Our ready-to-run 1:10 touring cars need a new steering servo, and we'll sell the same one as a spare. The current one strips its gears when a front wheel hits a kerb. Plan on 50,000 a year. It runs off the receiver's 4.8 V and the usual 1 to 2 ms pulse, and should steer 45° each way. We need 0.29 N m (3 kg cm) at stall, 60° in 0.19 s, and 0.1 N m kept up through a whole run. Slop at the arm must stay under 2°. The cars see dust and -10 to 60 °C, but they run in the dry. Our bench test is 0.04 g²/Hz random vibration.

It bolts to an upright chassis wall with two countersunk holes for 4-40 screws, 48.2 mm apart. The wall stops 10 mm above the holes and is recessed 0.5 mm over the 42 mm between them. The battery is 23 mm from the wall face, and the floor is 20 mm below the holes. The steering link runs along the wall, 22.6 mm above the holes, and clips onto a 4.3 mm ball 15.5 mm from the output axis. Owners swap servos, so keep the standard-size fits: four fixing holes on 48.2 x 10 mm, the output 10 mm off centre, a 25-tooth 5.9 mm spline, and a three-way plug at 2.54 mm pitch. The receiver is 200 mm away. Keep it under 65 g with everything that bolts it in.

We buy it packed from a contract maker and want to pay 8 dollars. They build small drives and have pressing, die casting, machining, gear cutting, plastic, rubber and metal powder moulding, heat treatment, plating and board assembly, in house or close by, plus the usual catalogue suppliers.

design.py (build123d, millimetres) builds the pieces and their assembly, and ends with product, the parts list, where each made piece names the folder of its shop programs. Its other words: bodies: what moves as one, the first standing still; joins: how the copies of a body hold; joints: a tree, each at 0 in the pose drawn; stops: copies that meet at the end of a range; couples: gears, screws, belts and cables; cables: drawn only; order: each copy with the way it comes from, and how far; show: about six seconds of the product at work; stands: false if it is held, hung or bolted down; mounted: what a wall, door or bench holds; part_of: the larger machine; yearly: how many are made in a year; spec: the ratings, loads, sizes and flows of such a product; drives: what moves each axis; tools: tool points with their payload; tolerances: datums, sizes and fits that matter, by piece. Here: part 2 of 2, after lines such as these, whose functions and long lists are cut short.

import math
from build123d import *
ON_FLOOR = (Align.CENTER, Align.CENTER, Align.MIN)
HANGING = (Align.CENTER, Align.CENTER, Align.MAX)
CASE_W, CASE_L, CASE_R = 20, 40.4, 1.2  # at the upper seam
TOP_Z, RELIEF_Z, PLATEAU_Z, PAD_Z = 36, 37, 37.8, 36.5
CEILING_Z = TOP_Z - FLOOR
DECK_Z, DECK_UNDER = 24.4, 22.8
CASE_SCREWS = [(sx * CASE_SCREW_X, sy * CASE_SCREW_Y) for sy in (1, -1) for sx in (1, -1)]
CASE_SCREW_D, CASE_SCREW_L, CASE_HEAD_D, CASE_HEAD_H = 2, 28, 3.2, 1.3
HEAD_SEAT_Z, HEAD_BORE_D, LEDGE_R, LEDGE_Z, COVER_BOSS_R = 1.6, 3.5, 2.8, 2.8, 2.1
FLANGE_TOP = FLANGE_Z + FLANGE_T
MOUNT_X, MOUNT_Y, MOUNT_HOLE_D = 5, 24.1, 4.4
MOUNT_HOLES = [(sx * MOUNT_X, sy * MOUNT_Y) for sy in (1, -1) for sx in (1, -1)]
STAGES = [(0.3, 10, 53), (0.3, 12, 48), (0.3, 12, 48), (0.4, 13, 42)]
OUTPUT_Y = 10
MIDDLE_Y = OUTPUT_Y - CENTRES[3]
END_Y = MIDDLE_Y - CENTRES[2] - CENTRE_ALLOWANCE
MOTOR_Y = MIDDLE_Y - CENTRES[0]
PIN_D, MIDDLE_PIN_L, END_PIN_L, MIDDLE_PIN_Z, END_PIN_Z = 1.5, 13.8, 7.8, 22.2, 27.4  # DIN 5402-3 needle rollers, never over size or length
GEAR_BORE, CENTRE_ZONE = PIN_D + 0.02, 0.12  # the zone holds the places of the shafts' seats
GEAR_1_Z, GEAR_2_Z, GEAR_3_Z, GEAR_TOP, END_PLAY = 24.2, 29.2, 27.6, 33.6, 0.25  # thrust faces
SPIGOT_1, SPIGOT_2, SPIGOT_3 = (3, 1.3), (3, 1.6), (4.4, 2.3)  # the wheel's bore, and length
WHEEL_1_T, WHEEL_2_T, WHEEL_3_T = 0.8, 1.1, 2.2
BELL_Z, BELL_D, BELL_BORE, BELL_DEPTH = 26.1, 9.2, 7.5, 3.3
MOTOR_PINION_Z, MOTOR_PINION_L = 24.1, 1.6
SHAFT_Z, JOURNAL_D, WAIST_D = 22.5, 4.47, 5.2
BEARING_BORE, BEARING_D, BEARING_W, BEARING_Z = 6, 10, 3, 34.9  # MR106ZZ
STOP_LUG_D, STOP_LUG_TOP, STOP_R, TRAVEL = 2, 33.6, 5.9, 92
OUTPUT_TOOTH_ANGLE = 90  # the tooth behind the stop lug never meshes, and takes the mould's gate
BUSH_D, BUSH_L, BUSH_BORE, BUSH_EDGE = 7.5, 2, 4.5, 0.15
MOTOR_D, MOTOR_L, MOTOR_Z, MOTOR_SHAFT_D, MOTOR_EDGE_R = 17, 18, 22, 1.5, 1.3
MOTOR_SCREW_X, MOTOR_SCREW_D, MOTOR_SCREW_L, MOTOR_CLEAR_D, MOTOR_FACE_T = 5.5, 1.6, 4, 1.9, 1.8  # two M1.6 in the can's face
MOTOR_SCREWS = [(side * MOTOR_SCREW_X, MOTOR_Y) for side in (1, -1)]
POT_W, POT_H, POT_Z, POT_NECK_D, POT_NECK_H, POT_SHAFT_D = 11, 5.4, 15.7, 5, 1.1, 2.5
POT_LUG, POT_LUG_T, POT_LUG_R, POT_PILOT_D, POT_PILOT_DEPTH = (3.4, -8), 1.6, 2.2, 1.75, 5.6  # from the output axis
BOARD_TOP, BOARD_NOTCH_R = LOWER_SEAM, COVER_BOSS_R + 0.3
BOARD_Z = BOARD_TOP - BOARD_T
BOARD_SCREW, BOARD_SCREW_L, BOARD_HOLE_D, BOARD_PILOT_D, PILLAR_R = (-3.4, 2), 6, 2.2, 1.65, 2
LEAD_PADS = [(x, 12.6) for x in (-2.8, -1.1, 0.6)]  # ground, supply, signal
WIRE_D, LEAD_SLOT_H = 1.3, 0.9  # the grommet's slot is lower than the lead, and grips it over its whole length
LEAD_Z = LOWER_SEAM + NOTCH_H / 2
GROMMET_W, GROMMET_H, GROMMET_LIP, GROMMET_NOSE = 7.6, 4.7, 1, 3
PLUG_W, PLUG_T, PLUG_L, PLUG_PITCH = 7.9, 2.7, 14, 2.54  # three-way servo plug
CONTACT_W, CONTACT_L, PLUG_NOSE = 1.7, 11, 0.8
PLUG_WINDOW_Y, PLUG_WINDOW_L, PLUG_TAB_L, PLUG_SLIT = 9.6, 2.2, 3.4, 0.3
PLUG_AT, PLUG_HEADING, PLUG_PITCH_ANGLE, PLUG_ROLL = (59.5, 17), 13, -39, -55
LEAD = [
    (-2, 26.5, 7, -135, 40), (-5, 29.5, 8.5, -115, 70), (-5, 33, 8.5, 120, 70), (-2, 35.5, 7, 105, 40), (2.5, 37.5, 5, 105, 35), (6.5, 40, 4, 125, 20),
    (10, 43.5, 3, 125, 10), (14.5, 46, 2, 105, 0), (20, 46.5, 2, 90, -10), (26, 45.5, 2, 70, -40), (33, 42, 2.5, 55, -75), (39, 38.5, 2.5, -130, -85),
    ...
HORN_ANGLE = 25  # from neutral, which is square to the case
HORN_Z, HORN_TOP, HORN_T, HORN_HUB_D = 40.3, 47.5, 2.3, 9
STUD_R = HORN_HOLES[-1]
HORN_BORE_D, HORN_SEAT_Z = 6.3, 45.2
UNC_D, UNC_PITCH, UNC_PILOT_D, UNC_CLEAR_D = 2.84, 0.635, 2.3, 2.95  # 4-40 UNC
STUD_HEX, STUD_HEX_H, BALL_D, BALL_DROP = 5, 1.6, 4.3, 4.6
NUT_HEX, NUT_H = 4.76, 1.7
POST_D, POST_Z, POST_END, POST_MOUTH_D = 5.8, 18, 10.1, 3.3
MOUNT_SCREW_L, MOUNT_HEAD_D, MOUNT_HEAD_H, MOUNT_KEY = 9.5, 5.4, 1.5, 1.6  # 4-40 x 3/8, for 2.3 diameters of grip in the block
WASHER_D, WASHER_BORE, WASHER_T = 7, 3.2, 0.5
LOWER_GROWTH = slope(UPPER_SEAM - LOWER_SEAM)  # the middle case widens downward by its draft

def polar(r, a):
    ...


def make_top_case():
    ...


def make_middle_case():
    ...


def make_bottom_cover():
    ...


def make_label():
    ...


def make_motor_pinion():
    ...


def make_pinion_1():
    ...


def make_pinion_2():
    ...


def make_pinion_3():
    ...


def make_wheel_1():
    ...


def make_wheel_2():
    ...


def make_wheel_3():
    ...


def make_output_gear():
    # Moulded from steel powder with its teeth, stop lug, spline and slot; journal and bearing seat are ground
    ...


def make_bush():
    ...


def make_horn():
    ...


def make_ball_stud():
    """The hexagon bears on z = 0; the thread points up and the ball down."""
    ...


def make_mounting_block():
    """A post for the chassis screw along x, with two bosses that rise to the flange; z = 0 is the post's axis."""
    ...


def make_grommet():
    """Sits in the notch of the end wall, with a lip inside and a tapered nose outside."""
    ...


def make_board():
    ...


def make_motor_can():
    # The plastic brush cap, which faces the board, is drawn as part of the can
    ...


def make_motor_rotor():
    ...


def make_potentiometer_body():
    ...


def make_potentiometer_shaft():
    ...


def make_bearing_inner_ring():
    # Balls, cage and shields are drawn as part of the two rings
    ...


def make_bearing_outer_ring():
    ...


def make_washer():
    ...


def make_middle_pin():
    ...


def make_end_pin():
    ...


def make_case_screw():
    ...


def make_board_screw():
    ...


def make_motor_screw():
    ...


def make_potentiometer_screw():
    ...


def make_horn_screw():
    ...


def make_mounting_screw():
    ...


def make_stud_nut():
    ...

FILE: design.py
def make_plug_housing():
    """The wires enter at y = 0; the windows for the contacts' catches are on top."""
    ways = [k * PLUG_PITCH for k in (-1, 0, 1)]
    with BuildPart() as plug:
        Box(PLUG_W, PLUG_L, PLUG_T, align=(Align.CENTER, Align.MIN, Align.CENTER))
        chamfer(plug.edges().filter_by(Axis.Y).group_by(Axis.Z)[0], 0.5)
        # Lug beside the signal wire
        with Locations((-PLUG_W / 2, 0, 0.3)):
            Box(2.2, 3.4, 1.6, align=(Align.MAX, Align.MIN, Align.CENTER))
        with Locations(*[(x, 0, 0) for x in ways]):
            Box(CONTACT_W, PLUG_L - PLUG_NOSE, CONTACT_W, align=(Align.CENTER, Align.MIN, Align.CENTER), mode=Mode.SUBTRACT)
            Box(0.8, PLUG_L, 0.8, align=(Align.CENTER, Align.MIN, Align.CENTER), mode=Mode.SUBTRACT)
        with Locations(*[(x, PLUG_WINDOW_Y, 0) for x in ways]):
            Box(CONTACT_W, PLUG_WINDOW_L, PLUG_T, align=ON_FLOOR, mode=Mode.SUBTRACT)
        # A groove runs across the windows, and slits free a tab behind each
        with Locations((0, PLUG_WINDOW_Y, PLUG_T / 2)):
            Box(PLUG_W, PLUG_WINDOW_L, PLUG_SLIT, align=HANGING, mode=Mode.SUBTRACT)
        with Locations(*[(x + side * (CONTACT_W - PLUG_SLIT) / 2, PLUG_WINDOW_Y - PLUG_WINDOW_L / 2, 0) for x in ways for side in (1, -1)]):
            Box(PLUG_SLIT, PLUG_TAB_L, PLUG_T, align=(Align.CENTER, Align.MAX, Align.MIN), mode=Mode.SUBTRACT)
    return plug.part


def make_plug_contact():
    with BuildPart() as contact:
        Box(CONTACT_W, CONTACT_L, CONTACT_W, align=(Align.CENTER, Align.MIN, Align.CENTER))
        # Socket for a 0.64 square pin, and the catch that stands up in the window
        with Locations((0, CONTACT_L, 0)):
            Box(0.7, 6, 0.7, align=(Align.CENTER, Align.MAX, Align.CENTER), mode=Mode.SUBTRACT)
        with BuildSketch(Plane.YZ):
            Polygon((6.35, CONTACT_W / 2), (8, CONTACT_W / 2), (6.35, CONTACT_W / 2 + 0.35), align=None)
        extrude(amount=0.5, both=True)
    return contact.part


def pinion_angle(stage, wheel_angle, toward_pinion):
    """How a pinion stands so that its teeth lie in its wheel's gaps."""
    _, pinion, wheel = STAGES[stage]
    return (toward_pinion + 180 - (180 - wheel * (toward_pinion - wheel_angle)) / pinion) % 360


GEAR_3_ANGLE = pinion_angle(3, HORN_ANGLE + OUTPUT_TOOTH_ANGLE, -90)
GEAR_2_ANGLE = pinion_angle(2, GEAR_3_ANGLE, -90)
GEAR_1_ANGLE = pinion_angle(1, GEAR_2_ANGLE, 90)
ROTOR_ANGLE = pinion_angle(0, GEAR_1_ANGLE, -90)


def on_shaft(y, z, angle=0.0, over=False):
    """A place on one of the upright shafts; over turns the piece upside down."""
    return Pos(0, y, z) * Rot(0, 0, angle) * Rot(180 * over, 0, 0)


def on_output(x, y, z):
    return on_shaft(OUTPUT_Y, z, HORN_ANGLE) * Pos(x, y)


PLUG_TURN = Rot(0, 0, PLUG_HEADING) * Rot(PLUG_PITCH_ANGLE, 0, 0) * Rot(0, PLUG_ROLL, 0)
PLUG_PLACE = Pos(*PLUG_AT, -(PLUG_TURN * make_plug_housing()).bounding_box().min.Z) * PLUG_TURN


def lead_wire(way, finish):
    """One wire of the flat lead, from its pad in a slack bow to the grommet, and on to its contact; way is 1 for black, 0 for red, -1 for white."""
    pad, exit_x = LEAD_PADS[1 - way], -way * WIRE_D
    points = [Vector(*pad, BOARD_TOP), Vector((pad[0] + exit_x) / 2, pad[1] + 1.8, LEAD_Z + 1.5), Vector(exit_x, CASE_L / 2 - 2.3, LEAD_Z),
              Vector(exit_x, CASE_L / 2 + LOWER_GROWTH + GROMMET_NOSE, LEAD_Z)]
    for x, y, z, bearing, elevation in LEAD:
        flat, rise = polar(way * WIRE_D, math.radians(elevation))
        points.append(Vector(x, y, z) + Vector(*polar(flat, math.radians(bearing)), rise))
    points += [(PLUG_PLACE * Pos(way * PLUG_PITCH, y)).position for y in (0, PLUG_L - PLUG_NOSE - CONTACT_L)]
    ways = [(b - a).normalized() for a, b in zip([points[0], *points], [*points[1:], points[-1]])]
    ways[:4] = [Vector(0, 0, 1), Vector(0, 1, 0), Vector(0, 1, 0), Vector(0, 1, 0)]
    ways[-2] = ways[-1]
    return {"d": WIRE_D, "finish": finish, "through": [["case", list(p), list(w)] for p, w in zip(points, ways)]}


if __name__ == "__main__":
    block, case_screw, mounting_screw = make_mounting_block(), make_case_screw(), make_mounting_screw()
    washer, contact, motor_screw = make_washer(), make_plug_contact(), make_motor_screw()
    assembly = Compound(children=[
        Location() * make_middle_case(),  # Middle case-1
        Location() * make_top_case(),  # Top case-1
        Location() * make_bottom_cover(),  # Bottom cover-1
        Pos(0, 0, PAD_Z) * make_label(),  # Label-1
        *[Pos(x, y, HEAD_SEAT_Z) * Rot(180, 0, 0) * case_screw for x, y in CASE_SCREWS],  # Case screw
        on_shaft(MOTOR_Y, MOTOR_Z) * make_motor_can(),  # Motor can-1
        on_shaft(MOTOR_Y, MOTOR_Z, ROTOR_ANGLE) * make_motor_rotor(),  # Motor rotor-1
        on_shaft(MOTOR_Y, MOTOR_PINION_Z, ROTOR_ANGLE) * make_motor_pinion(),  # Motor pinion-1
        *[Pos(x, y, DECK_Z) * motor_screw for x, y in MOTOR_SCREWS],  # Motor screw, thread lock
        on_shaft(MIDDLE_Y, MIDDLE_PIN_Z) * make_middle_pin(),  # Middle pin-1
        on_shaft(END_Y, END_PIN_Z) * make_end_pin(),  # End pin-1
        on_shaft(MIDDLE_Y, GEAR_1_Z + SPIGOT_1[1] - WHEEL_1_T, GEAR_1_ANGLE) * make_wheel_1(),  # First wheel-1
        on_shaft(MIDDLE_Y, GEAR_3_Z, GEAR_1_ANGLE, True) * make_pinion_1(),  # First pinion-1
        on_shaft(END_Y, BELL_Z, GEAR_2_ANGLE) * make_wheel_2(),  # Second wheel-1
        on_shaft(END_Y, GEAR_TOP, GEAR_2_ANGLE, True) * make_pinion_2(),  # Second pinion-1
        on_shaft(MIDDLE_Y, GEAR_TOP - SPIGOT_3[1], GEAR_3_ANGLE) * make_wheel_3(),  # Third wheel-1
        on_shaft(MIDDLE_Y, GEAR_3_Z, GEAR_3_ANGLE) * make_pinion_3(),  # Third pinion-1
        on_output(0, 0, SHAFT_Z) * make_output_gear(),  # Output gear-1
        on_shaft(OUTPUT_Y, DECK_Z - BUSH_L) * make_bush(),  # Output bush-1
        on_shaft(OUTPUT_Y, BEARING_Z) * make_bearing_inner_ring(),  # Bearing inner ring-1
        on_shaft(OUTPUT_Y, BEARING_Z) * make_bearing_outer_ring(),  # Bearing outer ring-1
        on_shaft(OUTPUT_Y, POT_Z) * make_potentiometer_body(),  # Potentiometer body-1
        on_output(0, 0, POT_Z) * make_potentiometer_shaft(),  # Potentiometer shaft-1
        Pos(POT_LUG[0], OUTPUT_Y + POT_LUG[1], POT_Z) * Rot(180, 0, 0) * make_potentiometer_screw(),  # Potentiometer screw-1
        Pos(0, 0, BOARD_TOP) * Rot(0, 180, 0) * make_board(),  # Control board-1
        Pos(*BOARD_SCREW, BOARD_Z) * Rot(180, 0, 0) * make_board_screw(),  # Board screw-1
        Location() * make_grommet(),  # Grommet-1
        on_output(0, 0, HORN_Z) * make_horn(),  # Horn-1
        on_shaft(OUTPUT_Y, HORN_SEAT_Z, -15) * make_horn_screw(),  # Horn screw, thread lock-1
        on_output(STUD_R, 0, HORN_TOP - HORN_T) * make_ball_stud(),  # Ball stud-1
        on_output(STUD_R, 0, HORN_TOP) * Rot(0, 0, 15) * make_stud_nut(),  # Stud nut, thread lock-1
        *[Pos(0, side * MOUNT_Y, POST_Z) * block for side in (1, -1)],  # Mounting block
        *[Pos(x, y, FLANGE_TOP) * washer for x, y in MOUNT_HOLES],  # Washer
        *[Pos(x, y, FLANGE_TOP + WASHER_T) * mounting_screw for x, y in MOUNT_HOLES],  # Mounting screw
        PLUG_PLACE * make_plug_housing(),  # Plug housing-1
        *[PLUG_PLACE * Pos(k * PLUG_PITCH, PLUG_L - PLUG_NOSE - CONTACT_L) * contact for k in (1, 0, -1)],  # Plug contact
    ])

MOTOR = "brushed DC motor 17 x 18, 4.8 V, 14500 rpm, 1.6 mN m and 0.7 A at stall"  # through 274 to 1 at 70 per cent: 0.31 N m
POTENTIOMETER = "rotary potentiometer 5k, 220 deg, 11 mm, with lug, long pins and split flatted plastic shaft"
BEARING = "ball bearing MR106ZZ 6 x 10 x 3"
STALL_NM, LASTING_NM, SPEED = 0.29, 0.1, 316  # at 4.8 V: 3 kg cm, and 60 degrees in 0.19 s; the lasting torque is an estimate
STEERING = 45  # each way, for pulses of 1 to 2 ms
RANGE = [-TRAVEL - HORN_ANGLE, TRAVEL - HORN_ANGLE]
BALL = list(on_output(STUD_R, 0, HORN_TOP - HORN_T - BALL_DROP).position)
LINK_N = round(STALL_NM * 1000 / STUD_R)
BELOW = (0, 0, -1)


def made(folder, material, finish):
    return {"folder": folder, "material": material, "finish": finish}


def copies(piece, count):
    return [f"{piece}-{k + 1}" for k in range(count)]


def shaft(name, y, **more):
    return {"name": name, "type": "hinge", "on": "case", "moves": name, "at": [0, y, DECK_Z], "axis": [0, 0, 1], **more}


def mesh(stage, follows, drive, pinion, wheel):
    return {"follows": follows, "drive": drive, "ratio": -STAGES[stage][2] / STAGES[stage][1], "between": [pinion, wheel]}


def put(*names, way=(0, 0, 1), travel=20):
    return {"put": list(names), "from": list(way), "travel": travel}


def pin_place(y, z):
    """The position of a pin's socket, taken on its bore."""
    return {"at": [0, y, z], "position": CENTRE_ZONE}


def forming_thread(d, pitch, length):
    return [{"male": True, "d": d, "pitch": -pitch, "from": [0, 0, 0], "to": [0, 0, -length]}]


product = {
    "name": "RC steering servo, standard size, metal gears",
    "yearly": 50000,
    "pieces": {
        "Top case": made("top_case", "PBT-GF30", "#34363b plastic"),
        "Middle case": made("middle_case", "PBT-GF30", "#34363b plastic"),
        "Bottom cover": made("bottom_cover", "PBT-GF30", "#34363b plastic"),
        "Label": made("label", "PET", "#1f47b0 plastic"),
        "Motor pinion": made("motor_pinion", "brass C360", "brass"),
        "First wheel": made("first_wheel", "brass C360", "brass"),
        "Second wheel": made("second_wheel", "brass C360", "brass"),
        "Third wheel": made("third_wheel", "brass C360", "brass"),
        "First pinion": made("first_pinion", "phosphor bronze", "bronze"),
        "Second pinion": made("second_pinion", "phosphor bronze", "bronze"),
        "Third pinion": made("third_pinion", "phosphor bronze", "bronze"),
        "Output gear": made("output_gear", "alloy steel 42CrMo4", "blackened steel"),
        "Output bush": made("output_bush", "sintered bronze", "bronze"),
        "Control board": made("control_board", "FR4", "green plastic"),
        "Grommet": made("grommet", "rubber NBR", "black rubber"),
        "Horn": made("horn", "PA6-GF30", "#34363b plastic"),
        "Ball stud": made("ball_stud", "free-cutting steel 11SMnPb30", "nickel"),
        "Mounting block": made("mounting_block", "PA6-GF30", "black plastic"),
        "Motor can": {"bought": MOTOR, "finish": "zinc steel", "material": "steel", "grams": 10,
                      "threads": [{"male": False, "d": MOTOR_SCREW_D, "pitch": 0.35, "from": [x, 0, 0], "to": [x, 0, -MOTOR_FACE_T]} for x, _ in MOTOR_SCREWS]},
        "Motor rotor": {"bought": MOTOR, "finish": "steel", "material": "steel", "grams": 5},
        "Potentiometer body": {"bought": POTENTIOMETER, "finish": "black plastic", "material": "PBT-GF30", "grams": 1.1},
        "Potentiometer shaft": {"bought": POTENTIOMETER, "finish": "black plastic", "material": "acetal (POM)", "grams": 0.1},
        "Bearing inner ring": {"bought": BEARING, "finish": "steel", "material": "steel", "grams": 0.3},
        "Bearing outer ring": {"bought": BEARING, "finish": "steel", "material": "steel", "grams": 0.5},
        "Middle pin": {"bought": f"hardened and ground needle roller DIN 5402-3 G2 {PIN_D} x {MIDDLE_PIN_L}", "finish": "steel", "material": "bearing steel 100Cr6"},
        "End pin": {"bought": f"hardened and ground needle roller DIN 5402-3 G2 {PIN_D} x {END_PIN_L}", "finish": "steel", "material": "bearing steel 100Cr6"},
        "Motor screw, thread lock": {"bought": f"ISO7045 M{MOTOR_SCREW_D}x{MOTOR_SCREW_L}"},
        "Board screw": {"bought": "thread-forming pan head screw 2 x 6", "finish": "blackened steel", "material": "steel", "threads": forming_thread(CASE_SCREW_D, 0.7, BOARD_SCREW_L)},
        "Case screw": {"bought": "thread-forming pan head screw 2 x 28", "finish": "blackened steel", "material": "steel", "threads": forming_thread(CASE_SCREW_D, 0.7, CASE_SCREW_L)},
        "Potentiometer screw": {"bought": "TAPPING 2.2x6.5"},
        "Horn screw, thread lock": {"bought": "ISO7045 M3x6", "finish": "blackened steel"},
        "Stud nut, thread lock": {"bought": "small-pattern hexagon nut 4-40 UNC", "finish": "nickel", "material": "steel", "threads": [{"male": False, "d": UNC_D, "pitch": UNC_PITCH, "from": [0, 0, 0], "to": [0, 0, NUT_H]}]},
        "Mounting screw": {"bought": "button head socket screw 4-40 UNC x 3/8", "finish": "blackened steel", "material": "steel", "threads": forming_thread(UNC_D, UNC_PITCH, MOUNT_SCREW_L)},
        "Washer": {"bought": "ISO7089 M3", "finish": "nickel"},
        "Plug housing": {"bought": "servo plug housing, three ways at 2.54", "finish": "black plastic", "material": "PBT-GF30", "grams": 0.3},
        "Plug contact": {"bought": "crimp socket contact 2.54, 3 A, gold plated", "finish": "gold", "material": "phosphor bronze", "grams": 0.08},
    },
    "bodies": {
        "case": ["Middle case-1"],
        "output": ["Output gear-1", "Bearing inner ring-1", "Potentiometer shaft-1", "Horn-1", "Horn screw, thread lock-1", "Ball stud-1", "Stud nut, thread lock-1"],
        "third gear": ["Third pinion-1", "Third wheel-1"],
        "second gear": ["Second pinion-1", "Second wheel-1"],
        "first gear": ["First pinion-1", "First wheel-1"],
        "rotor": ["Motor rotor-1", "Motor pinion-1"],
    },
    "joins": [
        ["Motor pinion-1", "Motor rotor-1", "press"],
        # The wheels are pressed on knurls, which are drawn plain
        ["First wheel-1", "First pinion-1", "press"],
        ["Second wheel-1", "Second pinion-1", "press"],
        ["Third wheel-1", "Third pinion-1", "press"],
        # Bush and gear pins are a light push fit on moulded ribs and flats; the top case holds the pins' upper ends, the output gear's shoulder the bush
        ["Output bush-1", "Middle case-1", "press"],
        ["Middle pin-1", "Middle case-1", "press"],
        ["End pin-1", "Middle case-1", "press"],
        ["Control board-1", "Motor can-1", "solder"],
        ["Control board-1", "Potentiometer body-1", "solder"],
        ["Label-1", "Top case-1", "glue"],  # self-adhesive
        *[[name, "Plug housing-1", "snap"] for name in copies("Plug contact", 3)],
    ],
    "joints": [shaft("output", OUTPUT_Y, range=RANGE), shaft("third gear", MIDDLE_Y), shaft("second gear", END_Y), shaft("first gear", MIDDLE_Y), shaft("rotor", MOTOR_Y)],
    "stops": [{"joint": "output", "at": end, "between": ["Output gear-1", "Top case-1"]} for end in RANGE],
    "couples": [
        mesh(3, "third gear", "output", "Third pinion-1", "Output gear-1"),
        mesh(2, "second gear", "third gear", "Second pinion-1", "Third wheel-1"),
        mesh(1, "first gear", "second gear", "First pinion-1", "Second wheel-1"),
        mesh(0, "rotor", "first gear", "Motor pinion-1", "First wheel-1"),
    ],
    "drives": [{"joint": "output", "by": ["Motor can-1", "Motor rotor-1"], "rated": LASTING_NM, "peak": STALL_NM, "speed": SPEED, "brake": False}],
    # The payload is the sideways push on the steering link at stall, not a weight
    "tools": [{"on": "Ball stud-1", "at": BALL, "payload_kg": round(LINK_N / 9.81, 1)}],
    # One rail: 4.8 to 6 V from the receiver, 0.7 to 0.9 A at stall, by the red and black wires (26 AWG, 2 A) and the plug (3 A) to J1.
    # The white wire brings the pulse to the decoder U1 (M51660L). The motor's terminals are soldered into the board at the bridge Q1 to Q4 (4 A).
    # The potentiometer's three pins are soldered in at RV1: foot, wiper and the decoder's regulated voltage. There is no brake or stop button.
    "cables": [lead_wire(1, "black plastic"), lead_wire(0, "#a81c24 plastic"), lead_wire(-1, "#ece6d2 plastic")],
    # The three wires of the lead are bonded into one ribbon, and soldered or crimped at their ends
    # Teeth and pins are greased before the top case goes on
    "order": [
        {"put": ["Middle case-1"]},
        put("Output bush-1", "End pin-1"),
        {"group": "motor", "steps": [{"put": ["Motor can-1", "Motor rotor-1"]}, put("Motor pinion-1", travel=5)]},
        put("@motor", way=BELOW, travel=30),
        put(*copies("Motor screw, thread lock", 2)),
        # Gear 1 slides along the deck into mesh under the tower, and drops into its recess
        {"group": "first gear", "steps": [{"put": ["First pinion-1"]}, put("First wheel-1", way=BELOW, travel=5)]},
        {"put": ["@first gear"], "path": [[0, 0, 0.25], [0, 2.9, 0], [0, 0, 20]]},
        put("Middle pin-1"),
        put("Potentiometer body-1", "Potentiometer shaft-1", way=BELOW, travel=30),
        put("Potentiometer screw-1", way=BELOW),
        # The board comes with its lead and grommet on it, and is screwed down before motor and potentiometer are soldered from outside
        put("Grommet-1", way=BELOW),
        put("Control board-1", way=BELOW),
        put("Board screw-1", way=BELOW),
        {"group": "second gear", "steps": [{"put": ["Second wheel-1"]}, put("Second pinion-1", travel=5)]},
        put("@second gear"),
        put("Output gear-1"),
        {"group": "third gear", "steps": [{"put": ["Third pinion-1"]}, put("Third wheel-1", travel=5)]},
        put("@third gear"),
        put("Bearing inner ring-1", "Bearing outer ring-1"),
        put("Top case-1", travel=25),
        # Neutral is trimmed before the cover goes on
        put("Bottom cover-1", way=BELOW),
        put(*copies("Case screw", 4), way=BELOW, travel=35),
        put("Label-1"),
        put(*copies("Mounting block", 2), way=BELOW, travel=30),
        put(*copies("Washer", 4)),
        put(*copies("Mounting screw", 4)),
        {"group": "horn", "steps": [{"put": ["Horn-1"]}, put("Ball stud-1", way=BELOW), put("Stud nut, thread lock-1")]},
        put("@horn"),
        put("Horn screw, thread lock-1"),
        {"put": ["Plug housing-1"], "from": [0, 0, 1], "travel": 30},
        put(*copies("Plug contact", 3), way=(PLUG_TURN * Pos(0, -1, 0)).position),
    ],
    "show": [
        {"move": {"output": -HORN_ANGLE}, "seconds": 0.6},
        {"move": {"output": STEERING - HORN_ANGLE}, "seconds": 0.8},
        {"move": {"output": -STEERING - HORN_ANGLE}, "seconds": 1.2},
        {"move": {"output": RANGE[1] - 2}, "seconds": 1.2},
        {"move": {"output": RANGE[0] + 2}, "seconds": 1.4},
        {"move": {"output": 0}, "seconds": 1},
    ],
    # The core pins for the gear pins' sockets and the bush's seat are corrected after the first shots: they set the gear centres
    "tolerances": {"Top case": {"features": [{"at": [0, OUTPUT_Y, BEARING_Z + 1], "size": [-0.05, 0.07]}, pin_place(MIDDLE_Y, CEILING_Z), pin_place(END_Y, CEILING_Z)]},
                   "Middle case": {"features": [{"at": [0, OUTPUT_Y, DECK_Z - BUSH_L / 2], "position": CENTRE_ZONE}, pin_place(MIDDLE_Y, MIDDLE_PIN_Z + 1), pin_place(END_Y, END_PIN_Z + 1)]}},
    "part_of": "1:10 model touring car",
    "stands": False,
    "mounted": copies("Mounting block", 2),
    "spec": {
        "grams": 58,  # estimated: 53 for the servo with its horn, and 5 for the blocks and their screws
        "volts": 4.8,
        "watts": 3.4,
        "use": "vehicle",
        "g2_per_hz": 0.04,
        "celsius": [-10, 60],
        "loads": [{"joint": "output", "newton_metres": STALL_NM},
                  {"on": "Ball stud-1", "newtons": LINK_N, "way": [*polar(1, math.radians(HORN_ANGLE + 90)), 0], "at": BALL}],
    },
}
